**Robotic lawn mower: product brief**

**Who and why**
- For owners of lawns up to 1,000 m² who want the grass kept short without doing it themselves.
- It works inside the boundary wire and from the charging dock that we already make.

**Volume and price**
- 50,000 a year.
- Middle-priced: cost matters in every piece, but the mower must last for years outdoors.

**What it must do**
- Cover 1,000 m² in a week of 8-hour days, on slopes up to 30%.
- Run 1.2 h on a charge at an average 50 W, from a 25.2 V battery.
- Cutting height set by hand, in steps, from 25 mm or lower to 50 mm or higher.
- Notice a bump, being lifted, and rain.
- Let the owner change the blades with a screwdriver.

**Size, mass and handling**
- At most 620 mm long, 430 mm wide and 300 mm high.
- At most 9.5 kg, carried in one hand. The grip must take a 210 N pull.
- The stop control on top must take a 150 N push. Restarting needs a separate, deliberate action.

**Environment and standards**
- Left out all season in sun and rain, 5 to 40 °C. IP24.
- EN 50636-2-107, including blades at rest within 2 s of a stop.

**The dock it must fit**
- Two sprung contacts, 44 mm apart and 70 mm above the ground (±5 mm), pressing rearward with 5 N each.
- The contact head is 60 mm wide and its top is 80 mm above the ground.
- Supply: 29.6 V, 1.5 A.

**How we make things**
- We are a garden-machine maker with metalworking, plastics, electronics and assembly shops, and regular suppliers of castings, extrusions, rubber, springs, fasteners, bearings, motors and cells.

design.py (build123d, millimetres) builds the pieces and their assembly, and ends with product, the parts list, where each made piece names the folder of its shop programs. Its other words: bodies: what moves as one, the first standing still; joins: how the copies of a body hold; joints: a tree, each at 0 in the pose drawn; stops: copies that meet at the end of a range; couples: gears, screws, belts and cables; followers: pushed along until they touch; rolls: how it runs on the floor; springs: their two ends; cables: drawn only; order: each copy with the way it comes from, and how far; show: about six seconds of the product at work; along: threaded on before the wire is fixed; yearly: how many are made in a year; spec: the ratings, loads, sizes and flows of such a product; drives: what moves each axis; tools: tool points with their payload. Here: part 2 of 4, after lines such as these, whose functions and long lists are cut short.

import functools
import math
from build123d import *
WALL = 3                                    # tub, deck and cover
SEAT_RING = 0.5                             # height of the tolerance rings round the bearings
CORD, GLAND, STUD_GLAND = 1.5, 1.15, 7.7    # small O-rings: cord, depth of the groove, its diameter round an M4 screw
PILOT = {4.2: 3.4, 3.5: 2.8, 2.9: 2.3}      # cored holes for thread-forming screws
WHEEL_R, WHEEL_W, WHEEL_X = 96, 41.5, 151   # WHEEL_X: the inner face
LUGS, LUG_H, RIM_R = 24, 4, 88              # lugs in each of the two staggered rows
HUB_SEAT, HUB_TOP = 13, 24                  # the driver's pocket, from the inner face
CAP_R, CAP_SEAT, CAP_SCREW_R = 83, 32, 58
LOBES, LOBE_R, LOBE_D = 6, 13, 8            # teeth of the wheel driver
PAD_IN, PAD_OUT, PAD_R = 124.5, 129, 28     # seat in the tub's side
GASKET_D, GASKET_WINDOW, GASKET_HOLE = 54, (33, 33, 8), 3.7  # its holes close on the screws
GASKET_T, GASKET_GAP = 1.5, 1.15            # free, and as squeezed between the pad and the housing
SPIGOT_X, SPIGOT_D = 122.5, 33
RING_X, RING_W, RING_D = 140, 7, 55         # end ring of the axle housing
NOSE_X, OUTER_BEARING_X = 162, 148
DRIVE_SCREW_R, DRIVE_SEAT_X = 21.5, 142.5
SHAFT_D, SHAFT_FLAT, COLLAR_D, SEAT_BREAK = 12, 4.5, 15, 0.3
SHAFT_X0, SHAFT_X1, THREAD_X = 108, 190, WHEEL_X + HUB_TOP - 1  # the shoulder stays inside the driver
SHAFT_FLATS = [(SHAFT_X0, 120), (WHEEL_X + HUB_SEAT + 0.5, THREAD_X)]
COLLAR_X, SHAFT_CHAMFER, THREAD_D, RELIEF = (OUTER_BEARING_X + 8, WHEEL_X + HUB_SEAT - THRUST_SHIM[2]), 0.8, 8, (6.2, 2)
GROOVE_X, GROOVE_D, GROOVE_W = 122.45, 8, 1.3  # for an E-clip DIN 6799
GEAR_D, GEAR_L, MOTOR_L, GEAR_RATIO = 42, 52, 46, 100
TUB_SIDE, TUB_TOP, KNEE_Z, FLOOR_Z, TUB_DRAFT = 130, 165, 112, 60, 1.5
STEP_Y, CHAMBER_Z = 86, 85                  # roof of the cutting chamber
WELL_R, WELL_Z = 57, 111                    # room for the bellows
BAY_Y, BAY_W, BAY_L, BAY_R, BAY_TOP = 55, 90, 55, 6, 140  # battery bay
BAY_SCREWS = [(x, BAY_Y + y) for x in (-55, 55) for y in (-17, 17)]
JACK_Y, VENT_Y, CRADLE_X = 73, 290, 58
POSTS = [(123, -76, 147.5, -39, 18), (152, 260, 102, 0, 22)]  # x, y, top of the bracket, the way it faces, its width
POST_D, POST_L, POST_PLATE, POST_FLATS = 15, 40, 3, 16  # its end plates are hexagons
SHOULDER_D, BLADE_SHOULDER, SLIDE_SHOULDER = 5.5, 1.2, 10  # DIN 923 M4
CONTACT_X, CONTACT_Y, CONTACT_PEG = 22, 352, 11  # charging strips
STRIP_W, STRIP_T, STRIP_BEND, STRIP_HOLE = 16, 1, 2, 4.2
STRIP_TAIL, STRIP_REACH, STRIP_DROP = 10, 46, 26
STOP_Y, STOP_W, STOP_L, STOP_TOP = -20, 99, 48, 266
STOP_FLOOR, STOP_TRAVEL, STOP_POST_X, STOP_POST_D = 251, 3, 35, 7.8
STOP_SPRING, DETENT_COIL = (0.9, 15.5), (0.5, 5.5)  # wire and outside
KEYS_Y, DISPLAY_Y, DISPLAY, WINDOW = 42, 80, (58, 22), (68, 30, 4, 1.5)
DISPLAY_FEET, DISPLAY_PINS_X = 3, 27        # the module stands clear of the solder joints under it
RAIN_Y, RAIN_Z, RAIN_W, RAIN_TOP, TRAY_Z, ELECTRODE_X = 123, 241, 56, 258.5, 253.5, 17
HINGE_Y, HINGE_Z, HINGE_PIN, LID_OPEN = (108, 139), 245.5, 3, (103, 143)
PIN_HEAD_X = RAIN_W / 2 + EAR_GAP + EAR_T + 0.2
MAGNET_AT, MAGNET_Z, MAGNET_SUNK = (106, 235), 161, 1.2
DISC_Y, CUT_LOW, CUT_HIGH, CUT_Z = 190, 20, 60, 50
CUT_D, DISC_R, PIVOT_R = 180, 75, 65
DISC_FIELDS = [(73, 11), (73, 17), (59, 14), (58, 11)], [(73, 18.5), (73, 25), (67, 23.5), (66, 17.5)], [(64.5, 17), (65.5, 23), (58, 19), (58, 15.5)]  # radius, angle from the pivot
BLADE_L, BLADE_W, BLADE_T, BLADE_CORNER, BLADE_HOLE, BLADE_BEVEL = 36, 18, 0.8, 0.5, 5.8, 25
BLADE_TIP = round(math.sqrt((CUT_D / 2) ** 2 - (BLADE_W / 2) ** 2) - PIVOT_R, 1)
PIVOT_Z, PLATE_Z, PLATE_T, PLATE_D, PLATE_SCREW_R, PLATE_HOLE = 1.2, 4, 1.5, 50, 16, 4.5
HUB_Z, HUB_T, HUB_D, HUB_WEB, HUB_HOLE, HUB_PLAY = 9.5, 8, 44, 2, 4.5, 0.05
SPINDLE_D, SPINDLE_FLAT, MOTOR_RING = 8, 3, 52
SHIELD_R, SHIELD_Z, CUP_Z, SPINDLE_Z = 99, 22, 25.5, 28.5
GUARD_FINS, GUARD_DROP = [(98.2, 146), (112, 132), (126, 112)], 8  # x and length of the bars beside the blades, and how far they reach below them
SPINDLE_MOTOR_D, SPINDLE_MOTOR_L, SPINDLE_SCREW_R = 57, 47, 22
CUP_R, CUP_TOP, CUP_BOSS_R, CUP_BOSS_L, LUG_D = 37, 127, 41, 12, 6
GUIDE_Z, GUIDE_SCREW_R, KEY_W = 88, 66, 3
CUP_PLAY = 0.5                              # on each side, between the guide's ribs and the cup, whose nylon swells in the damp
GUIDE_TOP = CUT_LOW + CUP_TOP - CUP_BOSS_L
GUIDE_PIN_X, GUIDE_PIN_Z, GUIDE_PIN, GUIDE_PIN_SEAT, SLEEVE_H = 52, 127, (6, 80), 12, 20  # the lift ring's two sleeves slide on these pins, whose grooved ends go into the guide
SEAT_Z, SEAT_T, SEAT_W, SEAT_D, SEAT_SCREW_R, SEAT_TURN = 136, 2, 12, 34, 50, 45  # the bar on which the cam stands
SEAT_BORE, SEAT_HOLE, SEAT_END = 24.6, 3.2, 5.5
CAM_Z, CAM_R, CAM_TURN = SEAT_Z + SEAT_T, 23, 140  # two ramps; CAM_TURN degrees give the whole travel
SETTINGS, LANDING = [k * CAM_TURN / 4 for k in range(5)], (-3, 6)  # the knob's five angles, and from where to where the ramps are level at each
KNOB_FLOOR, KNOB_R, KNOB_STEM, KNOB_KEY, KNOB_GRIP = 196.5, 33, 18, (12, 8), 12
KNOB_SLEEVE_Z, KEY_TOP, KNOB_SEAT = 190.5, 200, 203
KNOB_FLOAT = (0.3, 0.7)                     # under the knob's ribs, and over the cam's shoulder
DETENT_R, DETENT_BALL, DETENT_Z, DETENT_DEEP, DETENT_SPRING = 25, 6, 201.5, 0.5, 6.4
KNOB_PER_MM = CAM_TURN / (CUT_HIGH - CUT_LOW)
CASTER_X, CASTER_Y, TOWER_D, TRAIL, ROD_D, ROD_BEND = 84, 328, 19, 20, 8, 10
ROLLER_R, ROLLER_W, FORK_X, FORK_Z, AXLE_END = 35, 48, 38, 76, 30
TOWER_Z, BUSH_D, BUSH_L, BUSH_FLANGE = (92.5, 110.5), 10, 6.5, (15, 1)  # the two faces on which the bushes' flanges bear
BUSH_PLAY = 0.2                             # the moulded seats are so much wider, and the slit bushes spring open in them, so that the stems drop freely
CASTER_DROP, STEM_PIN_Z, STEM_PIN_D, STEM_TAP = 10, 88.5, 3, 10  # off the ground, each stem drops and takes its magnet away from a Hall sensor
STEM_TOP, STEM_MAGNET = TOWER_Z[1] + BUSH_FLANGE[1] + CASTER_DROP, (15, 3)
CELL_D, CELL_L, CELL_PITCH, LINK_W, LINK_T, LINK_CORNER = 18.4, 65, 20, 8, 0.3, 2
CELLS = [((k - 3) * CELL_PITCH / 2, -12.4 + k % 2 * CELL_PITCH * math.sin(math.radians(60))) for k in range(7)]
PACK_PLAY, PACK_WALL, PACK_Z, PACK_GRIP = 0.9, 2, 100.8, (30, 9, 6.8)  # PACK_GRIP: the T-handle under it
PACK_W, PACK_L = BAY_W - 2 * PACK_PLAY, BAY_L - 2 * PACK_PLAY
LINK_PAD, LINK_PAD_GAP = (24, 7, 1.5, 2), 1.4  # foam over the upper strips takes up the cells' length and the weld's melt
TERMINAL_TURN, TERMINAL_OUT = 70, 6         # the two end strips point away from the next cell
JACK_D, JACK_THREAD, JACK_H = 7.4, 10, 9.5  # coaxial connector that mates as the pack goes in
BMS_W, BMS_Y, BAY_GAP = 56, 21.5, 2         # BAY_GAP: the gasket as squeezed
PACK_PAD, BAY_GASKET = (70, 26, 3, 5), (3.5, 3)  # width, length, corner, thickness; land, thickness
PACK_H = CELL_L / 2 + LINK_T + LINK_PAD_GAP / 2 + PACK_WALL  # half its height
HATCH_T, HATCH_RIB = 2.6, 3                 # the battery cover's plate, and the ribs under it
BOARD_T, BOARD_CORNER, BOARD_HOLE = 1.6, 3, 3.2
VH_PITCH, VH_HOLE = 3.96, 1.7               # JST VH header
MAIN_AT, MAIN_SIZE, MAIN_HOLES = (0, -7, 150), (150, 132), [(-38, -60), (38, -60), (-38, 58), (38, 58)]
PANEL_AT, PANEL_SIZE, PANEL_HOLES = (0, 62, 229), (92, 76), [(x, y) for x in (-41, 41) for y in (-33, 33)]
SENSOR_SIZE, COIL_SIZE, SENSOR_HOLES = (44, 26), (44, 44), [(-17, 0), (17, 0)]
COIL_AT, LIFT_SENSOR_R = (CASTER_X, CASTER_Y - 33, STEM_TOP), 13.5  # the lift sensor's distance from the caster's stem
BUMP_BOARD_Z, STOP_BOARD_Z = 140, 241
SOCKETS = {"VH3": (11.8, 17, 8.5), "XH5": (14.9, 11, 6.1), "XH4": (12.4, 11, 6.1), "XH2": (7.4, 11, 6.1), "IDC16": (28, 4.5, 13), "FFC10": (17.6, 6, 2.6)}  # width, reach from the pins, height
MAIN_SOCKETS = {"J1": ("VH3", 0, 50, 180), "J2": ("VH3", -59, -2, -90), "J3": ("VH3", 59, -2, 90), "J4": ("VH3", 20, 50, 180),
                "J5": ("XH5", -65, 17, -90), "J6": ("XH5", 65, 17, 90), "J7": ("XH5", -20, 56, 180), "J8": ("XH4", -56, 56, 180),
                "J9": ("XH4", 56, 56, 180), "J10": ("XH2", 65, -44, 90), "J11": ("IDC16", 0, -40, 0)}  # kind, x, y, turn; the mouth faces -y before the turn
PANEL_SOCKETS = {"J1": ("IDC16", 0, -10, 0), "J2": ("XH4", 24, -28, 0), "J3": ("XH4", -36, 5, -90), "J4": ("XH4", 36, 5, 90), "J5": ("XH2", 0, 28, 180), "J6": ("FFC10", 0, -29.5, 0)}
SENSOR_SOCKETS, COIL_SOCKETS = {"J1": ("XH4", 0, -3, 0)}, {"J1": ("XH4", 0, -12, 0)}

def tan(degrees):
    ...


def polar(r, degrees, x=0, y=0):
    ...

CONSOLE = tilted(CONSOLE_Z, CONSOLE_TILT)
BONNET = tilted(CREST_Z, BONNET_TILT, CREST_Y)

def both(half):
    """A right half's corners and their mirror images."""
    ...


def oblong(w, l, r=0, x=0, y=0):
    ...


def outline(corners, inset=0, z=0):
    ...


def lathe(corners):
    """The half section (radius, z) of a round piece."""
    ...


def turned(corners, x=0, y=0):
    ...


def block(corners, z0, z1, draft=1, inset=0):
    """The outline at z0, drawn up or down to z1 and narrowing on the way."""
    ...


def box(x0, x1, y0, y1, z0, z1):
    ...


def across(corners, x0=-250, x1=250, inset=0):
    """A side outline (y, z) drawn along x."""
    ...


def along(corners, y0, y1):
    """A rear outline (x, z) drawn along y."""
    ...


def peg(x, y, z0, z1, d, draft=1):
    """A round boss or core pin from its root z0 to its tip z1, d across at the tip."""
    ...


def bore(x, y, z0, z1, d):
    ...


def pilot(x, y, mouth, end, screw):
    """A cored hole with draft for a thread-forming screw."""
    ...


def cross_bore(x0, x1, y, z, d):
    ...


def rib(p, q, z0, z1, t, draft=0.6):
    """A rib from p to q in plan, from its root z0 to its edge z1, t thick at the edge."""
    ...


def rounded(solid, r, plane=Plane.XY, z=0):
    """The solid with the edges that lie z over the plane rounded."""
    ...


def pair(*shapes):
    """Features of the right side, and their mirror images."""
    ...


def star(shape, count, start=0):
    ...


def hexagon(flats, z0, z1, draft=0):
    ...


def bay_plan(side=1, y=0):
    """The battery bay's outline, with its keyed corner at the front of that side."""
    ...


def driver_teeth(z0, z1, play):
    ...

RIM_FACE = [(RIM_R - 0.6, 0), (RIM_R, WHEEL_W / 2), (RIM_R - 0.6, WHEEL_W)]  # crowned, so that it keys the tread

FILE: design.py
def make_wheel():
    with BuildPart() as wheel:
        revolve(lathe([(THREAD_D / 2 + 0.2, HUB_TOP), (THREAD_D / 2 + 0.2, HUB_TOP + 3), (12, HUB_TOP + 3), (12, HUB_SEAT + 2), (23.5, HUB_SEAT + 2), (24, 3.2, 1.5), (RIM_R - 3.6, 3.2, 1.5),
                       (RIM_R - 3.1, WHEEL_W), *RIM_FACE[::-1], (21, 0, 2), (20.5, HUB_SEAT - 1), (8, HUB_SEAT - 1), (8, HUB_TOP)]), Axis.Z)
        add(driver_teeth(HUB_SEAT, HUB_TOP + 3, 2.8))
        add(star(rib((19, 0), (RIM_R - 2, 0), 2, 22, 2) - peg(0, 0, 0, HUB_SEAT + 1, 44), 6) + star(peg(CAP_SCREW_R, 0, 2, CAP_SEAT, 7.4), 3))
        add([driver_teeth(HUB_SEAT - 2, HUB_TOP, 0.15), bore(0, 0, HUB_SEAT, WHEEL_W, THREAD_D + 0.4), *star(pilot(CAP_SCREW_R, 0, CAP_SEAT, 6, 3.5), 3)], mode=Mode.SUBTRACT)
    return wheel.part


def make_tread():
    mid, base = WHEEL_W / 2, WHEEL_R - LUG_H
    lug = [(base - 2, -7.6), (WHEEL_R + 1, -4.8), (WHEEL_R + 1, 4.8), (base - 2, 7.6)]
    with BuildPart() as tread:
        revolve(lathe([*RIM_FACE, (base - 0.8, WHEEL_W), (base, mid), (base - 0.8, 0)]), Axis.Z)
        add(star(block(lug, mid, WHEEL_W, 1), LUGS) + star(block(lug, mid, 0, 1), LUGS, 180 / LUGS))
        revolve(lathe([(80, -1), (base, -1), (WHEEL_R - 0.4, 1.5), (WHEEL_R, mid), (WHEEL_R - 0.4, WHEEL_W - 3), (base - 1.5, WHEEL_W + 1), (80, WHEEL_W + 1)]), Axis.Z, mode=Mode.INTERSECT)
    return tread.part


def make_wheel_cap():
    """A dish with a raised middle and six spokes"""
    face, top = CAP_SEAT + 2.2, WHEEL_W
    spokes = lambda inset: star(block([(20, -9), (78, -6), (78, 6), (20, 9)], face - 1 - inset, top - 2.5 - inset, 15, inset), 6, 30)
    with BuildPart() as cap:
        revolve(lathe([(0, top), (29, top, 3), (34, face), (69, face), (73, top - 1, 2), (CAP_R - 0.3, top - 1, 2), (CAP_R, CAP_SEAT), (0, CAP_SEAT)]), Axis.Z)
        add(spokes(0))
        add([turned([(0, top - 2), (28, top - 2), (33.5, CAP_SEAT - 1), (0, CAP_SEAT - 1)]), turned([(70, CAP_SEAT - 1), (74.4, top - 3.2), (CAP_R - 2.4, top - 3.2), (CAP_R - 2.1, CAP_SEAT - 1)]),
             *spokes(2.2), *star(bore(CAP_SCREW_R, 0, CAP_SEAT - 1, top, 3.9), 3)], mode=Mode.SUBTRACT)
    return cap.part


def make_axle_housing():
    """Carries two 6001 bearings and the shaft seal; z is the distance from the mower's middle."""
    face, outer, seat = PAD_OUT + GASKET_GAP, RING_X + RING_W, 28 / 2 + SEAT_RING
    screws = [polar(DRIVE_SCREW_R, a) for a in range(45, 360, 90)]
    with BuildPart() as housing:
        revolve(lathe([(seat + 0.4, SPIGOT_X), (SPIGOT_D / 2 - 0.5, SPIGOT_X), (SPIGOT_D / 2, SPIGOT_X + 0.5), (SPIGOT_D / 2, face), (24.2, face), (24.5, RING_X), (RING_D / 2, RING_X), (RING_D / 2 - 0.2, outer),
                       (17.7, outer), (17.3, NOSE_X), (15.4, NOSE_X), (15.04, NOSE_X - 0.6), (14.96, COLLAR_X[0] + 0.5), (seat + 0.3, COLLAR_X[0] + 0.5), (seat, COLLAR_X[0] - 0.5),
                       (seat, OUTER_BEARING_X), (12.9, OUTER_BEARING_X), (13.1, SPIGOT_X + 8), (seat, SPIGOT_X + 8), (seat, SPIGOT_X + 0.4)]), Axis.Z)
        add(turned([(SPIGOT_D / 2, face), (22, face), (21.6, RING_X + 4), (SPIGOT_D / 2 + 0.3, RING_X + 4)]), mode=Mode.SUBTRACT)
        add([peg(x, y, RING_X + 5, face, 9.4) for x, y in screws] + star(rib((23, 0), (26, 0), RING_X + 1, face, 2.2), 4) + star(rib((15.5, 0), (20, 0), RING_X + 5, face, 8), 4, 45))
        add(star(rib((16.2, 0), (19.2, 0), RING_X + 5, PAD_OUT, 5), 4))  # bear on the tub, so that the screws clamp solidly
        add([s for x, y in screws for s in (peg(x, y, outer, face - 1, 4.2, 0.55), peg(x, y, outer + 1, DRIVE_SEAT_X, 7.6))], mode=Mode.SUBTRACT)
    return housing.part


# ---------------------------------------------------------------- wheel drive
def flatted(d, flat, z0, z1):
    """A round with one flat, which lies flat from the axis toward +y."""
    return bore(0, 0, z0, z1, d) - box(-d, d, flat, d, z0 - 1, z1 + 1)


def make_wheel_shaft():
    """z is the distance from the mower's middle."""
    r, (collar, seat), c, tip = SHAFT_D / 2, COLLAR_X, SHAFT_CHAMFER, THREAD_D / 2
    groove = [(r, GROOVE_X - GROOVE_W), (GROOVE_D / 2, GROOVE_X - GROOVE_W), (GROOVE_D / 2, GROOVE_X), (r, GROOVE_X)]
    relief = [(RELIEF[0] / 2, THREAD_X), (RELIEF[0] / 2, THREAD_X + RELIEF[1]), (tip, THREAD_X + RELIEF[1])]
    with BuildPart() as shaft:
        revolve(lathe([(0, SHAFT_X0), (r - c, SHAFT_X0), (r, SHAFT_X0 + c), *groove, (r, collar), (COLLAR_D / 2, collar), (COLLAR_D / 2, seat - c), (COLLAR_D / 2 - c, seat),
                       (r, seat), (r, THREAD_X - SEAT_BREAK), (r - SEAT_BREAK, THREAD_X), *relief, (tip, SHAFT_X1 - c), (tip - c, SHAFT_X1), (0, SHAFT_X1)]), Axis.Z)
        gearbox_flat, driver_flat = (box(-r, r, SHAFT_FLAT, r + 1, z0, z1) for z0, z1 in SHAFT_FLATS)
        add([gearbox_flat, *star(driver_flat, 2)], mode=Mode.SUBTRACT)
    return shaft.part


def make_wheel_driver():
    h = HUB_TOP - HUB_SEAT
    with BuildPart() as driver:
        add(driver_teeth(0, h, 0))
        add([bore(0, 0, 0, h, SHAFT_D + 0.2) & box(-SHAFT_D, SHAFT_D, -SHAFT_FLAT - 0.1, SHAFT_FLAT + 0.1, 0, h), turned([(0, 0), (SHAFT_D / 2 + 0.5, 0), (SHAFT_D / 2 + 0.1, 1), (0, 1)]),
             *star(peg(12, 0, h, 2.5, 5), LOBES), *star(peg(9.6, 0, h, 2.5, 2.6), LOBES, 180 / LOBES)], mode=Mode.SUBTRACT)
    return driver.part


def make_drive_gasket():
    with BuildPart() as gasket:
        with BuildSketch():
            Circle(GASKET_D / 2)
            RectangleRounded(*GASKET_WINDOW, rotation=45, mode=Mode.SUBTRACT)
            with PolarLocations(DRIVE_SCREW_R, 4, 45):
                Circle(GASKET_HOLE / 2, mode=Mode.SUBTRACT)
        extrude(amount=GASKET_T)
    return gasket.part


GEAR_X = PAD_IN - GEAR_L
MOTOR_X = GEAR_X - MOTOR_L


def make_gear_case():
    r = GEAR_D / 2
    with BuildPart() as case:
        revolve(lathe([(6, GEAR_X), (r, GEAR_X), (r, PAD_IN - 8), (26, PAD_IN - 8), (26, PAD_IN), (SPIGOT_D / 2 + 0.1, PAD_IN), (SPIGOT_D / 2 + 0.1, PAD_IN - 4),
                       (10.05, PAD_IN - 4), (10.05, PAD_IN - 12), (r - 3, PAD_IN - 12), (r - 3, GEAR_X + 3), (6, GEAR_X + 3)]), Axis.Z)
        add(star(bore(DRIVE_SCREW_R, 0, PAD_IN - 9, PAD_IN, 4), 4, 45), mode=Mode.SUBTRACT)
    return case.part


def make_gear_carrier():
    """Three planet stages and the output hub; teeth not drawn."""
    with BuildPart() as carrier:
        for z in (GEAR_X + 4, GEAR_X + 15, GEAR_X + 26):
            add([*star(bore(11.2, 0, z, z + 8, 13.2), 3), bore(0, 0, z + 8, z + 11, 33)])
        add(bore(0, 0, GEAR_X + 34, PAD_IN - 5, 20))
        add(flatted(SHAFT_D + 0.04, SHAFT_FLAT + 0.02, SHAFT_X0 - 0.5, PAD_IN), mode=Mode.SUBTRACT)
    return carrier.part


def make_wheel_stator():
    r = GEAR_D / 2
    with BuildPart() as stator:
        revolve(lathe([(0, MOTOR_X), (r, MOTOR_X, 2), (r, GEAR_X), (2.53, GEAR_X), (2.53, GEAR_X - 5), (10.5, GEAR_X - 5), (10.5, MOTOR_X + 7), (2.53, MOTOR_X + 7), (2.53, MOTOR_X + 2), (0, MOTOR_X + 2)]), Axis.Z)
    return stator.part


def make_wheel_rotor():
    """Magnet, shaft and the first sun wheel."""
    with BuildPart() as rotor:
        revolve(lathe([(0, MOTOR_X + 2.1), (2.5, MOTOR_X + 2.1), (2.5, MOTOR_X + 7.1), (10, MOTOR_X + 7.1), (10, GEAR_X - 5.1), (2.5, GEAR_X - 5.1), (2.5, GEAR_X + 4), (4.4, GEAR_X + 4), (4.4, GEAR_X + 11.5), (0, GEAR_X + 11.5)]), Axis.Z)
    return rotor.part


# ---------------------------------------------------------------- cutting unit: z counts from the blades' underside
def make_blade():
    """About its pivot; both long edges are ground."""
    with BuildPart() as blade:
        with BuildSketch():
            with Locations((BLADE_TIP - BLADE_L / 2, 0)):
                RectangleRounded(BLADE_L, BLADE_W, BLADE_CORNER)
            Circle(BLADE_HOLE / 2, mode=Mode.SUBTRACT)
        extrude(amount=BLADE_T)
        add([across([(s * BLADE_W / 2, 0), (s * (BLADE_W / 2 - 4), 4 * tan(BLADE_BEVEL)), (s * BLADE_W / 2, 3)], -BLADE_L, BLADE_L) for s in (1, -1)], mode=Mode.SUBTRACT)
    return blade.part


def make_disc():
    under, top = PLATE_Z + PLATE_T, PIVOT_Z + 2.6
    with BuildPart() as disc:
        revolve(lathe([(7, under), (27, under, 6), (55, PIVOT_Z, 10), (DISC_R, PIVOT_Z), (DISC_R - 0.3, 8), (DISC_R - 2.3, 8), (DISC_R - 2.6, top, 1), (55, top, 10),
                       (25, HUB_Z - 0.5), (24.2, HUB_Z + 2), (HUB_D / 2 + 0.3, HUB_Z + 2), (HUB_D / 2 + 0.15, HUB_Z), (7, HUB_Z)]), Axis.Z)
        add(star(peg(PIVOT_R, 0, PIVOT_Z + 1, 9, 10.4), 3) + star(along([(24.5, 7), (55, 2.5), (DISC_R - 1, 2.5), (DISC_R - 1, 7), (24.5, HUB_Z + 1)], -0.9, 0.9), 6, 30))
        add(star(bore(PIVOT_R, 0, 0, 10, 5), 3) + star(bore(PLATE_SCREW_R, 0, 0, HUB_Z + 1, 4.5), 3, 60), mode=Mode.SUBTRACT)
        # shallow fields between ribs on each side of each blade
        fields = [block([polar(r, side * a) for r, a in corners], 0, PIVOT_Z + 0.6, 0) for corners in DISC_FIELDS for side in (1, -1)]
        add([s for field in fields for s in star(field, 3)], mode=Mode.SUBTRACT)
    return disc.part


def make_centre_plate():
    with BuildPart() as plate:
        with BuildSketch():
            Circle(PLATE_D / 2)
            with PolarLocations(PLATE_SCREW_R, 3, 60):
                Circle(PLATE_HOLE / 2, mode=Mode.SUBTRACT)
        extrude(amount=PLATE_T)
    return plate.part


def make_disc_hub():
    """The motor's shaft stands on its web, where the screw clamps it."""
    with BuildPart() as hub:
        with BuildSketch():
            Circle(HUB_D / 2)
            with PolarLocations(PLATE_SCREW_R, 3, 60):
                Circle(2, mode=Mode.SUBTRACT)
        extrude(amount=HUB_T)
        add([flatted(SPINDLE_D + 2 * HUB_PLAY, SPINDLE_FLAT + HUB_PLAY, HUB_WEB, HUB_T), bore(0, 0, 0, HUB_T, HUB_HOLE)], mode=Mode.SUBTRACT)
    return hub.part


def side_guard():
    """A slotted wing on the shield's rim, with three bars that run along the mower and reach below the blades."""
    (inner, long), _, (outer, short) = GUARD_FINS
    wing = block([(50, -long / 2 - 2), (inner + 3, -long / 2 - 2, 8), (outer + 2, -short / 2 - 3, 6), (outer + 2, short / 2 + 3, 6), (inner + 3, long / 2 + 2, 8), (50, long / 2 + 2)], 2, 4.5, 3)
    slots = [block(oblong(7, 40, 3, (a[0] + b[0]) / 2, y), 5, 1, 3) for a, b in zip(GUARD_FINS, GUARD_FINS[1:]) for y in (-26, 26)]
    skid = lambda l: across([(-l / 2, 2), (12 - l / 2, -GUARD_DROP, 8), (l / 2 - 12, -GUARD_DROP, 8), (l / 2, 2)])
    return wing.cut(bore(0, 0, 0, 6, 2 * SHIELD_R - 3), *slots).fuse(*(rib((x, -l / 2), (x, l / 2), 2, -GUARD_DROP - 1, 2, 1) & skid(l) for x, l in GUARD_FINS))


def make_shield():
    top = CUP_Z - 1
    with BuildPart() as shield:
        revolve(lathe([(10.8, SHIELD_Z), (10.8, CUP_Z), (30, CUP_Z), (30.2, top), (64, top, 12), (SHIELD_R - 1, 15, 6), (SHIELD_R, 2), (SHIELD_R - 2.5, 2), (SHIELD_R - 3.4, 13.1, 3.5), (63.7, SHIELD_Z, 9.5)]), Axis.Z)
        add(pair(side_guard()))
        add(star(bore(SPINDLE_SCREW_R, 0, 0, CUP_Z, 4.5), 3) + star(bore(SPINDLE_SCREW_R, 0, 0, CUP_Z, 9.5), 3, 60), mode=Mode.SUBTRACT)
    return shield.part


def seat_slots():
    """Where the cam's seat passes through the cup's wall."""
    return star(block(oblong(20, SEAT_W + 2.6, x=CUP_R), CUP_TOP + 1, SEAT_Z - CUT_HIGH - 1, 0.6), 2, SEAT_TURN)


def make_motor_cup():
    """The lip seal 8 x 16 x 5 sits in the boss under its floor; an O-ring under the motor closes off the screw holes."""
    foot, neck = CUP_Z - 6, CUP_TOP - CUP_BOSS_L
    with BuildPart() as cup:
        revolve(lathe([(8.4, foot), (10.4, foot), (10.6, CUP_Z), (CUP_R - 0.8, CUP_Z), (CUP_R, CUP_Z + 0.8), (CUP_R, CUP_TOP), (CUP_R - 2.3, CUP_TOP), (CUP_R - 3.3, SPINDLE_Z, 1),
                       (11.1, SPINDLE_Z), (11.1, SPINDLE_Z - 1.2), (6, SPINDLE_Z - 1.2), (6, foot + 5), (8, foot + 5), (8, foot + 0.4)]), Axis.Z)
        add(pair(bore(CUP_BOSS_R, 0, neck, CUP_TOP, 7), box(CUP_R - 1, CUP_BOSS_R, -2, 2, neck, CUP_TOP), box(CUP_R - 1, CUP_R + 3, -KEY_W / 2, KEY_W / 2, 45, neck)))
        add([*star(bore(SPINDLE_SCREW_R, 0, CUP_Z - 1, SPINDLE_Z + 1, 4.5), 6), *pair(bore(CUP_BOSS_R, 0, CUP_TOP - 9, CUP_TOP, PILOT[2.9])),
             bore(0, 0, SPINDLE_Z - GLAND, SPINDLE_Z, MOTOR_RING + 2 * CORD + 0.5) - bore(0, 0, CUP_Z, SPINDLE_Z + 1, MOTOR_RING - 0.5),
             along(oblong(12, 70, 4, y=CUP_TOP), -CUP_R - 1, 5 - CUP_R), *seat_slots()], mode=Mode.SUBTRACT)
    return cup.part


def make_lift_ring():
    """Closes the cup; its two round lugs ride on the cam's ramps, and its sleeves on the guide pins, the left one in a slot. On z = 0."""
    way = GUIDE_PIN[0] + 0.2
    with BuildPart() as ring:
        revolve(lathe([(31, 0), (31, 3), (CUP_R, 3), (CUP_R, 0), (CUP_R - 2.5, 0), (CUP_R - 2.7, -2.5), (32.4, -2.5), (32.2, 0)]), Axis.Z)
        add(pair(block(oblong(26.5, 13, 6, x=GUIDE_PIN_X - 6.75), 0, 3, 0), box(CAM_R - 4.5, 33, -LUG_D / 2, LUG_D / 2, 0, 3), cross_bore(CAM_R - 4.5, 33, 0, 0, LUG_D), peg(GUIDE_PIN_X, 0, 1, SLEEVE_H, 11)))
        add(pair(bore(CUP_BOSS_R, 0, -1, 4, 3.2), block(oblong(9, 2.4, 1, x=CAM_R + 2), 3, -0.6, 2)), mode=Mode.SUBTRACT)
        add([peg(GUIDE_PIN_X, 0, 0, SLEEVE_H, way, 0.55), block(oblong(way + 1, way, 3, x=-GUIDE_PIN_X), 0, SLEEVE_H, 0.55, -SLEEVE_H * tan(0.55))], mode=Mode.SUBTRACT)
    return ring.part


def make_guide():
    """Its ribs guide the cup at their lower ends, and two pairs of them take the cup's keys; bosses carry the guide pins and the cam's seat. z counts from the ground."""
    top, flange, r, mouth = GUIDE_TOP, WELL_Z + 1, CUP_R + 4, GUIDE_PIN_Z + GUIDE_PIN_SEAT
    runner = lambda y: rib((CUP_R - 3, y), (r + 1.5, y), GUIDE_Z, top, 1.6, 0.5)
    seat, way_r = (GUIDE_PIN[0] - 0.08) / 2, CUP_R + CUP_PLAY
    with BuildPart() as guide:
        revolve(lathe([(r, GUIDE_Z), (r + 2.4, GUIDE_Z), (r + 2.7, flange), (WELL_R + 4, flange), (WELL_R + 4, flange + 3), (r + 2.7, flange + 3, 1.5), (r + 2.45, top), (r + 0.45, top)]), Axis.Z)
        add(star(block(oblong(16, 12, 5, x=GUIDE_SCREW_R - 2), flange, flange + 3, 0), 4, 45))
        runners = [*star(runner(KEY_W / 2 + 1.4), 2), *star(runner(-KEY_W / 2 - 1.4), 2), *star(runner(0), 2, 60), *star(runner(0), 2, 120)]
        way = turned([(0, GUIDE_Z), (way_r, GUIDE_Z), (way_r + 0.42, top - 1), (way_r + 1, top), (0, top)])
        add([s - way for s in runners])
        add(pair(peg(GUIDE_PIN_X, 0, flange + 1, mouth, 11, 0.6), rib((r + 1.5, 0), (GUIDE_PIN_X, 0), flange + 1, top - 2, 2.4)))
        add(star(peg(SEAT_SCREW_R, 0, flange + 1, SEAT_Z, 6, 0.6) + rib((r + 1.5, 0), (SEAT_SCREW_R, 0), flange + 1, top - 2, 2), 2, SEAT_TURN))
        pin_hole = turned([(0, flange + 3), (2.1, flange + 3), (2.25, GUIDE_PIN_Z), (seat, GUIDE_PIN_Z), (seat, mouth - 0.6), (seat + 0.4, mouth), (0, mouth)], GUIDE_PIN_X)
        add([*pair(pin_hole), *star(pilot(SEAT_SCREW_R, 0, SEAT_Z, flange + 5, 2.9), 2, SEAT_TURN), *star(bore(GUIDE_SCREW_R, 0, flange - 1, flange + 4, 4.6), 4, 45)], mode=Mode.SUBTRACT)
    return guide.part


def seat_outline():
    end, arm, hub, knee = SEAT_SCREW_R + SEAT_END, SEAT_W / 2, SEAT_D / 2, SEAT_D / 2 + 8
    half = [(hub / 2, -hub, 10), (knee, -arm, 4), (end, -arm, 4), (end, arm, 4), (knee, arm, 4), (hub / 2, hub, 10)]
    return both(half)


def make_cam_seat():
    """A bar across the guide, through the cup's two slots. The cam stands on it, and turns in its bore."""
    with BuildPart() as seat:
        with BuildSketch():
            add(outline(seat_outline()))
            Circle(SEAT_BORE / 2, mode=Mode.SUBTRACT)
            with PolarLocations(SEAT_SCREW_R, 2):
                Circle(SEAT_HOLE / 2, mode=Mode.SUBTRACT)
        extrude(amount=SEAT_T)
    return seat.part


def make_bellows():
    """Five folds of 40 Shore A, soft enough for the carriage's weight to stretch, between a flange under the cup and one under the guide. z counts from the ground."""
    t, folds, low, r0, r1 = 1.2, 5, CUT_Z + CUP_Z - 1, CUP_R + 8, WELL_R - 4.2
    pitch = (WELL_Z - low - 2) / folds
    crests = [low + 1.6 + (k + 0.5) * pitch for k in range(folds)]
    inside = [p for z in crests for p in ((r1, z - 0.6), (r1, z + 0.6), (r0, z + pitch / 2 - 1.1), (r0, z + pitch / 2 + 1.1))]
    outside = [p for z in crests for p in ((r1 + 1.3, z - 1.2), (r1 + 1.3, z + 1.2), (r0 + 1.3, z + pitch / 2 - 0.5), (r0 + 1.3, z + pitch / 2 + 0.5))]
    with BuildPart() as bellows:
        revolve(lathe([(31, low), (r0 + 2, low), *outside[:-1], (r0 + 1.3, WELL_Z), (WELL_R + 3, WELL_Z), (WELL_R + 3, WELL_Z + t), (r0, WELL_Z + t),
                       *inside[-2::-1], (r0, low + t), (31, low + t)]), Axis.Z)
    return bellows.part


def make_height_cam():
    """A hollow stem with two stepped ramps round it. At each setting the lugs stand on level landings, so that the cutter's weight can't turn it. z counts from the ground, angles from where the lugs stand at the lowest cut."""
    floor, shoulder, crest, spigot = CAM_Z + 2, KNOB_SLEEVE_Z - KNOB_FLOAT[1], CUT_HIGH + CUP_TOP + 2.5, SEAT_BORE / 2 - 0.2
    gap = math.degrees(math.asin(LUG_D / 2 / (CAM_R - 1.7))) + 0.2
    lug, wall = CUT_LOW + CUP_TOP, lathe([(CAM_R - 1.8, floor - 1), (CAM_R + 1.8, floor - 1), (CAM_R + 1.1, crest), (CAM_R - 1.1, crest)])

    def section(angle, top):
        return Rot(0, 0, angle) * lathe([(CAM_R - 4, CAM_Z), (CAM_R + 4, CAM_Z), (CAM_R + 4, top), (CAM_R - 4, top)])

    angles = [-gap - 1, *[a + end for a in SETTINGS for end in LANDING][1:-1], CAM_TURN + gap + 1]
    heights = [lug - LUG_D / 2 + a / KNOB_PER_MM for a in SETTINGS for _ in LANDING]
    ramp = Solid.revolve(wall, 360, Axis.Z) & Solid.make_loft([section(a, z).outer_wire() for a, z in zip(angles, heights)], ruled=True)
    post = Solid.revolve(Rot(0, 0, CAM_TURN + gap) * wall, 180 - CAM_TURN - 2 * gap, Axis.Z)
    post -= Rot(0, 0, 180 - gap) * across([(0, lug), (1, lug), (1, crest + 1), ((lug - crest - 1) * tan(0.6), crest + 1)], CAM_R - 5, CAM_R + 5)
    with BuildPart() as cam:
        revolve(lathe([(10.6, SEAT_Z + 0.2), (spigot - 0.4, SEAT_Z + 0.2), (spigot, SEAT_Z + 0.8), (spigot, CAM_Z), (CAM_R + 2.4, CAM_Z),
                       (CAM_R + 2.4, floor), (13, floor, 1), (12.4, shoulder), (0, shoulder), (0, shoulder - 2.5), (10, shoulder - 2.5)]), Axis.Z)
        add(star(ramp, 2) + star(post, 2))
        add([block(oblong(*KNOB_KEY, 2), shoulder, KEY_TOP - 1.2, 0.6), block(oblong(*KNOB_KEY, 2), KEY_TOP - 1.2, KEY_TOP, 35, (KEY_TOP - 1.2 - shoulder) * tan(0.6))])
        add([bore(0, 0, shoulder - 3, KEY_TOP, PILOT[4.2])], mode=Mode.SUBTRACT)
    return cam.part

def make_knob():
    """Five dimples for each ball, five ticks on top. z counts from the ground, angles as on the cam."""
    foot, track = KNOB_SLEEVE_Z - KNOB_FLOAT[1], DETENT_Z + DETENT_BALL / 2 - DETENT_DEEP
    top, bar = track + 3.2, Rot(0, 0, 90 + CAM_TURN / 2)
    with BuildPart() as knob:
        revolve(lathe([(0, foot + 0.2), (KNOB_STEM / 2 - 0.6, foot + 0.2), (KNOB_STEM / 2 - 0.04, foot + 1), (KNOB_STEM / 2 + 0.09, track), (KNOB_R - 2.3, track),
                       (KNOB_R - 2.1, KNOB_FLOOR + 1), (KNOB_R, KNOB_FLOOR + 1), (KNOB_R - 0.3, top, 2), (0, top)]), Axis.Z)
        add(peg(0, 0, top - 1, top + KNOB_GRIP - 2, 14.4, 4))
        add(bar * rounded(block(oblong(2 * KNOB_R - 5, 14, 5), top - 1, top + KNOB_GRIP, 4), 2, z=top + KNOB_GRIP))
        add([bar * s for s in star(rib((KNOB_STEM / 2 - 0.5, 0), (13.5, 0), track + 1, KNOB_FLOOR + KNOB_FLOAT[0], 2), 4, 45)])
        pockets = [bar * s for s in pair(block(oblong(18.6, 8.6, 2.5, x=18.5), track - 1, top + KNOB_GRIP - 2.4, 3))]
        dimples = [Pos(*polar(DETENT_R, a + half), DETENT_Z) * Solid.make_sphere(DETENT_BALL / 2 + 0.02) for a in SETTINGS for half in (0, 180)]
        ticks = [Rot(0, 0, a + 180) * box(KNOB_R - 8, KNOB_R - 3, -0.6, 0.6, top - 0.5, top + 7) for a in SETTINGS]
        socket = [block(oblong(*KNOB_KEY, 2), foot, KEY_TOP, 0.6, -0.1), block(oblong(*KNOB_KEY, 2), foot, foot + 1.6, 35, -1)]
        add([*socket, bore(0, 0, foot, top, 4.5), peg(0, 0, top + KNOB_GRIP + 1, KNOB_SEAT, 9.4, 0.6), *pockets, *dimples, *ticks], mode=Mode.SUBTRACT)
    return knob.part


def make_spindle_stator():
    r, top = SPINDLE_MOTOR_D / 2, SPINDLE_Z + SPINDLE_MOTOR_L
    with BuildPart() as stator:
        revolve(lathe([(4.03, SPINDLE_Z - 1), (11, SPINDLE_Z - 1), (11, SPINDLE_Z), (r, SPINDLE_Z), (r, top, 2), (0, top), (0, top - 1.5), (4.03, top - 1.5), (4.03, top - 8), (15, top - 8), (15, SPINDLE_Z + 7), (4.03, SPINDLE_Z + 7)]), Axis.Z)
        add(box(-6, 6, -r - 4.4, 2 - r, top - 16, top - 8))
        add(star(bore(SPINDLE_SCREW_R, 0, SPINDLE_Z, SPINDLE_Z + 8, 4), 6), mode=Mode.SUBTRACT)
    return stator.part


def make_spindle_rotor():
    r, end, top = SPINDLE_D / 2, HUB_Z + HUB_WEB, SPINDLE_Z + SPINDLE_MOTOR_L
    with BuildPart() as rotor:
        revolve(lathe([(2, end), (r - 0.3, end), (r, end + 0.3), (r, SPINDLE_Z + 7.1), (14.5, SPINDLE_Z + 7.1), (14.5, top - 8.1), (r, top - 8.1), (r, top - 2), (0, top - 2), (0, end + 11), (2, end + 11)]), Axis.Z)
        add(box(-r, r, SPINDLE_FLAT, r + 1, HUB_Z, HUB_Z + HUB_T + 0.5), mode=Mode.SUBTRACT)
    return rotor.part


# ---------------------------------------------------------------- casters
STEM_PATH = [(-AXLE_END, -TRAIL, ROLLER_R), (FORK_X, -TRAIL, ROLLER_R), (FORK_X, 0, FORK_Z), (0, 0, FORK_Z), (0, 0, STEM_TOP)]


def make_caster_stem():
    """One bent rod is axle, fork and stem; its top is tapped M4. z counts from the ground."""
    with BuildPart() as stem:
        with BuildLine() as path:
            FilletPolyline(*STEM_PATH, radius=ROD_BEND)
        with BuildSketch(Plane(STEM_PATH[0], z_dir=(1, 0, 0))):
            Circle(ROD_D / 2)
        sweep(path=path.wire())
        add([cross_bore(-ROD_D, ROD_D, 0, STEM_PIN_Z, STEM_PIN_D), bore(0, 0, STEM_TOP - STEM_TAP, STEM_TOP, 4), bore(0, 0, STEM_TOP - STEM_TAP - 2, STEM_TOP, 3.3)], mode=Mode.SUBTRACT)
    return stem.part


def make_roller_half():
    """Two are welded rim to rim; each has one pin and one socket."""
    side, hole = ROLLER_W / 2, ROD_D / 2 + 0.15
    with BuildPart() as half:
        revolve(lathe([(hole + 0.23, 0), (6.4, 0), (6.8, side - 2.5), (ROLLER_R - 3.4, side - 2.5, 14.5), (ROLLER_R - 2.5, 0), (ROLLER_R, 0), (ROLLER_R - 1, side, 17), (hole + 0.5, side), (hole, side - 0.5)]), Axis.Z)
        add([s & turned([(6, 0), (ROLLER_R - 1, 0), (ROLLER_R - 2, side - 1, 16), (6, side - 1)]) for s in star(rib((5, 0), (ROLLER_R, 0), side, 0, 1.4), 4)])
        add([*pair(peg(18, 0, side - 2, 0, 5, 0.6)), peg(18, 0, 0, -3, 2.8)])
        add(peg(-18, 0, 0, side - 4, 2.6, 0.6), mode=Mode.SUBTRACT)
    return half.part


def make_tower_cap():
    """Stretched over a caster's tower, it closes the housing there. z = 0 is the tower's top."""
    r, top = TOWER_D / 2, STEM_TOP + 1 + STEM_MAGNET[1] + 0.8 - TOWER_Z[1]
    with BuildPart() as cap:
        revolve(lathe([(r + 0.2, -7), (r + 1.5, -7), (r + 1.4, 1.5, 0.5), (10, 1.5), (9.7, top + 1.3, 2), (0, top + 1.3), (0, top), (8.3, top, 0.7), (8.5, 0), (r - 0.3, 0), (r - 0.2, -6)]), Axis.Z)
    return cap.part


# ---------------------------------------------------------------- battery
def link_places(top):
    """Middle and direction of the strips on one end of the cells; the last is a terminal."""
    order = CELLS if top else CELLS[::-1]
    links = [Pos((a[0] + b[0]) / 2, (a[1] + b[1]) / 2) * Rot(0, 0, math.degrees(math.atan2(b[1] - a[1], b[0] - a[0]))) for a, b in zip(order[0:6:2], order[1:6:2])]
    return [*links, Pos(*order[6]) * Rot(0, 0, TERMINAL_TURN if top else 180 - TERMINAL_TURN) * Pos(TERMINAL_OUT, 0)]


def pack_shell(side):
    """Open side on z = 0, with the keyed corner on that side. The weld's ridge on the rim melts away and is left out"""
    floor, dowel, y = PACK_H - PACK_WALL, PACK_W / 2 - 3.8, 8
    with BuildPart() as half:
        add(rounded(block(bay_plan(side), 0, PACK_H, 0.7, PACK_PLAY), 2, z=PACK_H))
        add(block(bay_plan(side), 0, floor, 0.7, PACK_PLAY + PACK_WALL), mode=Mode.SUBTRACT)
        add([peg(*cell, floor + 1, floor - 7, CELL_D + 3.6) for cell in CELLS] + pair(block(oblong(6, 7, x=BMS_W / 2 + 0.8, y=21), floor + 1, floor - 8, 1)))
        add([*(peg(*cell, floor - 8, floor, CELL_D + 0.2, 0.6) for cell in CELLS), *(at * block(oblong(CELL_PITCH + LINK_W + 1, LINK_W + 1.2), floor - 8, floor, 1) for at in link_places(True)),
             block(oblong(BMS_W + 0.7, BOARD_T + 0.7, y=BMS_Y), floor - 9, floor, 1)], mode=Mode.SUBTRACT)
        add([*pair(peg(dowel, y, floor + 1, 0, 5, 0.6), rib((dowel, y), (dowel + 2.4, y), floor + 1, 0, 4)), peg(dowel, y, 0, -3, 2.6)])
        add(peg(-dowel, y, 0, 8, 2.6, 0.6), mode=Mode.SUBTRACT)
    return half.part


def make_pack_half():
    """The upper half, with the plug's hole."""
    shell = pack_shell(1)
    with BuildPart() as half:
        add(shell)
        add(bore(0, JACK_Y - BAY_Y, PACK_H - 10, PACK_H, 5), mode=Mode.SUBTRACT)
    return half.part


def make_pack_base():
    """The lower half, turned over: closed, with a T-handle to draw the pack out by."""
    shell, (length, width, high) = pack_shell(-1), PACK_GRIP
    with BuildPart() as base:
        add(shell)
        add([box(-length / 2, length / 2, -1, 1, PACK_H - 1, PACK_H + high - 1), block(oblong(length + 1, width, 2), PACK_H + high - 2, PACK_H + high, 3)])
    return base.part


def make_link_pad():
    with BuildPart() as pad:
        with BuildSketch():
            RectangleRounded(*LINK_PAD[:3])
        extrude(amount=LINK_PAD[3])
    return pad.part


def make_cell_link():
    with BuildPart() as link:
        with BuildSketch():
            RectangleRounded(CELL_PITCH + LINK_W, LINK_W, LINK_CORNER)
        extrude(amount=LINK_T)
    return link.part


def make_pack_protection():
    """Protection and balancing module with its thermistor."""
    with BuildPart() as module:
        Box(BMS_W, BOARD_T, 2 * (PACK_H - PACK_WALL) - 0.6)
        with Locations((0, -BOARD_T / 2 - 2.4, 0)):
            Box(BMS_W - 12, 4.8, 40)
    return module.part


def make_pack_pad():
    with BuildPart() as pad:
        with BuildSketch():
            RectangleRounded(*PACK_PAD[:3])
        extrude(amount=PACK_PAD[3])
    return pad.part


def make_battery_gasket():
    """Closed-cell EPDM foam, squeezed by a third."""
    land, thickness = BAY_GASKET
    with BuildPart() as gasket:
        with BuildSketch():
            RectangleRounded(BAY_W + 2 * land, BAY_L + 2 * land, BAY_R + land)
            RectangleRounded(BAY_W, BAY_L, BAY_R, mode=Mode.SUBTRACT)
        extrude(amount=thickness)
    return gasket.part


def make_battery_cover():
    """Its sealing face on z = 0."""
    seat, screws = PACK_Z - PACK_H - FLOOR_Z + BAY_GAP, [(x, y - BAY_Y) for x, y in BAY_SCREWS]
    with BuildPart() as cover:
        add(block(oblong(124, BAY_L + 8, 8), 0, -HATCH_T, 3))
        add(block(bay_plan(), 0, seat, 1, 0.45) - block(bay_plan(), seat, 0, 1, 2.3))
        # outside: two ribs along each long side, and three groups of oblong pads
        add([rib((-48, side * y), (48, side * y), -1, -HATCH_T - HATCH_RIB, 1.8, 3) for y in (23, 29) for side in (1, -1)])
        add([block(oblong(5.4, 20, 2.6, x=group + k * 10.5, y=8), -1, -HATCH_T - 0.8, 5) for group in (-34, 0, 34) for k in (-1, 0, 1)])
        add([*pair(rib((18, 1.5 - BAY_L / 2), (18, BAY_L / 2 - 1.5), 0, seat, 1.6)), *(peg(x, y, 0, BAY_GAP, 9) for x, y in screws)])
        add([bore(x, y, -3, 2, 4.6) for x, y in screws], mode=Mode.SUBTRACT)
    return cover.part


# ---------------------------------------------------------------- electrics
def make_charging_strip():
    """Its top lies against the tub at z = 0; the dock's contact meets the hanging leg."""
    with BuildPart() as strip:
        with BuildSketch(Plane.YZ):
            add(outline([(-STRIP_TAIL, 0), (STRIP_REACH, 0, STRIP_BEND + STRIP_T), (STRIP_REACH, -STRIP_DROP), (STRIP_REACH - STRIP_T, -STRIP_DROP), (STRIP_REACH - STRIP_T, -STRIP_T, STRIP_BEND), (-STRIP_TAIL, -STRIP_T)]))
        extrude(amount=STRIP_W / 2, both=True)
        with Locations((0, 0), (0, CONTACT_PEG)):
            Hole(STRIP_HOLE / 2)
    return strip.part


def make_display_window():
    with BuildPart() as window:
        with BuildSketch():
            RectangleRounded(*WINDOW[:3])
        extrude(amount=WINDOW[3])
    return window.part


def make_keypad():
    """Membrane with fourteen domed keys: twelve in a matrix, START and ON/OFF."""
    with BuildPart() as keypad:
        with BuildSketch():
            RectangleRounded(96, 36, 4)
        extrude(amount=1)
        with BuildSketch(Plane.XY.offset(1)):
            with GridLocations(13, 16, 7, 2):
                RectangleRounded(10, 11, 3)
        extrude(amount=0.6)
    return keypad.part


def make_display():
    """It stands on four feet and the body of its pin header."""
    w, l = DISPLAY[0] + 8, DISPLAY[1] + 6
    with BuildPart() as display:
        add(box(-w / 2, w / 2, -l / 2, l / 2, DISPLAY_FEET, DISPLAY_FEET + 5))
        add([*(bore(x, y, 0, DISPLAY_FEET, 3) for x, y, _ in oblong(w - 6, l - 4)), block(oblong(2.5, 10, x=DISPLAY_PINS_X, y=1), 0, DISPLAY_FEET, 0)])
    return display.part


def board(size, holes, pins=()):
    with BuildPart() as bare:
        with BuildSketch():
            RectangleRounded(*size, BOARD_CORNER)
            with Locations(*holes):
                Circle(BOARD_HOLE / 2, mode=Mode.SUBTRACT)
            if pins:
                with Locations(*pins):
                    Circle(VH_HOLE / 2, mode=Mode.SUBTRACT)
        extrude(amount=BOARD_T)
    return bare.part


def make_main_board():
    return board(MAIN_SIZE, MAIN_HOLES, [polar(k * VH_PITCH, turn, x, y) for kind, x, y, turn in MAIN_SOCKETS.values() if kind == "VH3" for k in (-1, 0, 1)])


def make_panel_board():
    return board(PANEL_SIZE, PANEL_HOLES)


def make_coil_board():
    return board(COIL_SIZE, SENSOR_HOLES)


def make_hall_board():
    return board(SENSOR_SIZE, SENSOR_HOLES)


def make_socket(kind):
    """A keyed header with its plug pushed in, about the middle of its pins."""
    w, reach, h = SOCKETS[kind]
    with BuildPart() as socket:
        add(box(-w / 2, w / 2, -reach, min(reach, 4.5) if reach < 5 else 2.2, 0, h - 1))
        add(box(-w / 6, w / 6, -0.8 * reach, 0, h - 1, h))
    return socket.part


def make_ring_terminal():
    with BuildPart() as terminal:
        Cylinder(4.2, 0.8, align=(Align.CENTER, Align.CENTER, Align.MIN))
        add([box(-2, 2, -8, 0, 0, 0.8), along(oblong(4, 4, 1.5, y=2), -15, -7)])
        Hole(2.15)
    return terminal.part


# ---------------------------------------------------------------- standard parts
def round_part(corners, *cuts):
    with BuildPart() as part:
        revolve(lathe(corners), Axis.Z)
        if cuts:
            add(cuts, mode=Mode.SUBTRACT)
    return part.part


def make_sleeve(hole, outside, length):
    return round_part([(hole / 2, 0), (outside / 2, 0), (outside / 2, length), (hole / 2, length)])


def make_seat_ring(bearing, width):
    """Tolerance ring. Its waves spring 0.15 a side, which takes up the moulded bore's scatter; drawn as a tight sleeve"""
    return make_sleeve(bearing - 0.02, bearing + 2 * SEAT_RING + 0.08, width)


def make_magnet_ring():
    """Push-in ring. Its sprung teeth bite into the wall; drawn as a tight washer"""
    return make_sleeve(6, 10.18, 0.8)


def cross_recess(d, top):
    return star(along([(-0.55 * d, top + 0.1), (0.55 * d, top + 0.1), (0.15 * d, top - 0.45 * d), (-0.15 * d, top - 0.45 * d)], -0.1 * d, 0.1 * d), 4)[:2]


def make_pan_screw(d, length, head, high, point=0):
    """ISO 7045, or with a point a thread-forming screw."""
    tip = [(0.1 * d, -length), (d / 2, point - length)] if point else [(0.39 * d, -length), (d / 2, 0.12 * d - length)]
    return round_part([(0, -length), *tip, (d / 2, 0), (head / 2, 0), (head / 2, high, 0.55 * high), (0, high)], *cross_recess(d, high))


def make_tapping_screw(d, length):
    return make_pan_screw(d, length, round(1.9 * d, 1), round(0.83 * d, 2), 0.8 * d)


def make_cap_screw(length):
    """ISO 4762 M4."""
    return round_part([(0, -length), (1.55, -length), (2, 0.5 - length), (2, 0), (3.5, 0), (3.5, 3.6), (3.1, 4), (0, 4)], hexagon(3, 1.8, 4))


def make_button_screw(length):
    """ISO 7380 M4."""
    return round_part([(0, -length), (1.55, -length), (2, 0.5 - length), (2, 0), (3.8, 0), (3.8, 0.35), (3, 1.5, 3), (1.6, 2.2), (0, 2.2)], hexagon(2.5, 0.9, 2.2))


def make_sunk_screw(length):
    """ISO 10642 M4."""
    return round_part([(0, -length), (1.6, -length), (2, 0.4 - length), (2, -2.48), (4.48, 0), (0, 0)], hexagon(2.5, -1.8, 0))


def make_stem_magnet():
    """Ring magnet, countersunk for M4."""
    d, high = STEM_MAGNET
    return round_part([(2.25, 0), (d / 2, 0), (d / 2, high), (4.48, high), (2.25, high - 2.23)])


def make_caster_bush():
    """Its flange bears on z = 0. The slit sleeve springs into the moulded bore; drawn as a tight sleeve"""
    (flange, t), r, hole = BUSH_FLANGE, (BUSH_D + BUSH_PLAY) / 2 + 0.04, (ROD_D + BUSH_PLAY) / 2 + 0.06
    return round_part([(hole + 0.4, -t), (flange / 2, -t), (flange / 2, 0), (r, 0), (r, BUSH_L - 0.5), (r - 0.3, BUSH_L), (hole, BUSH_L), (hole, 0.4 - t)])


def make_shoulder_screw(shoulder):
    """Sizes of DIN 923 M4, with a cross recess; the shoulder's end bears on z = 0."""
    r, top = SHOULDER_D / 2, shoulder + 2.4
    return round_part([(0, -6), (1.55, -6), (2, -5.5), (2, 0), (r, 0), (r, shoulder), (4.25, shoulder), (4.25, top, 1), (0, top)], *cross_recess(4, top))


def make_nut(d, flats, high, collar=0):
    """ISO 4032, or with a collar ISO 10511."""
    corner, r = flats / math.sqrt(3), flats / 2
    top = [(r - 0.4, high), (r - 1.3, high + collar), (d / 2, high + collar)] if collar else [(d / 2, high)]
    with BuildPart() as nut:
        revolve(lathe([(d / 2, 0), (r - 0.1, 0), (corner + 0.1, 0.12 * high), (corner + 0.1, 0.88 * high), (r - 0.1, high), *top]), Axis.Z)
        add(hexagon(flats, 0, high + collar), mode=Mode.INTERSECT)
    return nut.part


def make_e_clip(groove, outside, t):
    """DIN 6799, open toward +y."""
    mouth = [(0.4 * groove, 0), (0.41 * groove, 0.38 * groove), (0.58 * groove, 0.56 * outside)]
    return round_part([(groove / 2, 0), (outside / 2, 0), (outside / 2, t), (groove / 2, t)], block(both(mouth), 0, t, 0))


def make_lip_seal(shaft, outside):
    r = shaft / 2
    return round_part([(r - 0.1, 1), (r + 0.9, 1), (r + 1.2, 3.8), (outside / 2 - 1.2, 3.8), (outside / 2 - 1.2, 0), (outside / 2, 0), (outside / 2, 5), (r + 0.5, 5)])


def make_o_ring(hole, cord):
    with BuildPart() as ring:
        Torus((hole + cord) / 2, cord / 2)
    return ring.part


def make_rod(d, length):
    return round_part([(0, 0), (d / 2 - 0.2, 0), (d / 2, 0.2), (d / 2, length - 0.2), (d / 2 - 0.2, length), (0, length)])


def make_hinge_pin():
    """About its middle; grooved for an E-clip DIN 6799 2.3."""
    r, end = HINGE_PIN / 2, PIN_HEAD_X
    return round_part([(0, -end - 1), (2.5, -end - 1), (2.5, -end), (r, -end), (r, end), (1.15, end), (1.15, end + 0.64), (r, end + 0.64), (r, end + 1.7), (r - 0.3, end + 2), (0, end + 2)])


def make_ball():
    with BuildPart() as ball:
        Sphere(DETENT_BALL / 2)
    return ball.part


def make_insert(d, length):
    return round_part([(d / 2, 0), (d / 2 + 0.5, 0), (d / 2 + 0.5, -length), (d / 2, -length)])


def make_cell():
    r = CELL_D / 2
    return round_part([(0, 0), (r, 0, 0.5), (r, CELL_L - 1.2, 0.5), (3.3, CELL_L - 1.2), (3.3, CELL_L), (0, CELL_L)])


def make_post():
    """Rubber buffer with its lower end plate, which has a tapped hole M4. At 70 Shore A it takes about 2.8 N a millimetre sideways."""
    with BuildPart() as post:
        add([hexagon(POST_FLATS, 0, POST_PLATE), bore(0, 0, POST_PLATE, POST_L - POST_PLATE, POST_D)])
        add(bore(0, 0, 0, 7, 4), mode=Mode.SUBTRACT)
    return post.part


def make_post_stud():
    """The buffer's upper end plate, bonded to the rubber; its face is z = 0."""
    with BuildPart() as stud:
        add([hexagon(POST_FLATS, -POST_PLATE, 0), bore(0, 0, 0, 6, 4)])
    return stud.part


def make_pack_plug():
    """Its flange stands on z = 0."""
    r = JACK_D / 2
    return round_part([(0, -3), (2.45, -3), (2.45, 0), (4.5, 0), (4.5, 2), (r, 2), (r, JACK_H), (r - 0.6, JACK_H + 0.8), (0, JACK_H + 0.8)])


def make_pack_socket():
    """Its flange bears on z = 0."""
    r, outer = JACK_D / 2, JACK_THREAD / 2
    return round_part([(r + 0.9, -1.2), (7, -1.2), (7, 0), (outer, 0), (outer, JACK_H), (0, JACK_H), (0, JACK_H - 1.5), (r, JACK_H - 1.5), (r, 0)])


def make_breather():
    return round_part([(0, -2.5), (7, -2.5, 1), (7, 0), (4, 0), (4, WALL), (4.6, WALL), (4.6, WALL + 0.4), (3.4, 6), (2.4, 6), (2.4, -1), (0, -1)])


def make_stop_spring():
    return make_sleeve(STOP_SPRING[1] - 2 * STOP_SPRING[0], STOP_SPRING[1], STOP_TOP - 2 - STOP_FLOOR)


def make_detent_spring():
    return make_sleeve(DETENT_COIL[1] - 2 * DETENT_COIL[0], DETENT_COIL[1], DETENT_SPRING)


# ---------------------------------------------------------------- where the copies stand
SIDES = {"left": -1, "right": 1}
DOWN = Rot(0, 180, 0)  # turns a piece over
CUT = Pos(0, DISC_Y, CUT_Z)
KNOB = Pos(0, DISC_Y) * Rot(0, 0, (CUT_LOW - CUT_Z) * KNOB_PER_MM)
PACK = Pos(0, BAY_Y, PACK_Z)
STACK = PACK * Pos(0, 0, -LINK_PAD_GAP / 2)  # the middle of the cells
CAM_SEAT = Pos(0, DISC_Y, SEAT_Z) * Rot(0, 0, SEAT_TURN)
MAIN, PANEL = Pos(*MAIN_AT), Pos(*PANEL_AT) * DOWN
COIL_BOARDS = [Pos(side * COIL_AT[0], *COIL_AT[1:]) for side in SIDES.values()]
HALL_BOARDS = [*(Pos(side * MAGNET_AT[0], MAGNET_AT[1], BUMP_BOARD_Z) * Rot(0, 0, -90 * side) * DOWN for side in SIDES.values()), Pos(0, STOP_Y, STOP_BOARD_Z) * Rot(0, 0, 180) * DOWN]
BOARDS = {"main": (MAIN, MAIN_HOLES, MAIN_SOCKETS), "panel": (PANEL, PANEL_HOLES, PANEL_SOCKETS),
          **{f"coil {k + 1}": (at, SENSOR_HOLES, COIL_SOCKETS) for k, at in enumerate(COIL_BOARDS)}, **{f"hall {k + 1}": (at, SENSOR_HOLES, SENSOR_SOCKETS) for k, at in enumerate(HALL_BOARDS)}}
SOCKET_NAMES = {"VH3": "Power plug", "XH5": "Hall plug", "XH4": "Sensor plug", "XH2": "Two pole plug", "IDC16": "Ribbon plug", "FFC10": "Keypad socket"}
REAR_FEET, FRONT_FEET = ([Pos(side * x, y, top) * Rot(0, 0, side * facing + 30) for side in SIDES.values()] for x, y, top, facing, _ in POSTS)
CONTACTS = [Pos(side * CONTACT_X, CONTACT_Y, CHAMBER_Z) for side in SIDES.values()]
ELECTRODES = [Pos(side * ELECTRODE_X, RAIN_Y, RAIN_Z - WALL) * DOWN for side in SIDES.values()]
PIVOTS = [CUT * Rot(0, 0, a) * Pos(PIVOT_R, 0) for a in (0, 120, 240)]
LIDS = {"keypad lid": CONSOLE, "height lid": BONNET}
PLACES = {}  # piece: [(use, location), ...]


def place(piece, use, *locations):
    PLACES.setdefault(piece, []).extend((use, at) for at in locations)


def ring_of(at, r, z, count, start=0):
    return [at * Pos(*polar(r, start + 360 * k / count), z) for k in range(count)]


def placed(piece, shape):
    return [at * shape for _, at in PLACES[piece]]


def copies(*pieces, use=None):
    return [f"{piece}-{k + 1}" for piece in pieces for k, (own, _) in enumerate(PLACES[piece]) if use in (None, own)]


def socket_at(board_name, reference):
    at, _, sockets = BOARDS[board_name]
    _, x, y, turn = sockets[reference]
    return at * Pos(x, y, BOARD_T) * Rot(0, 0, turn)
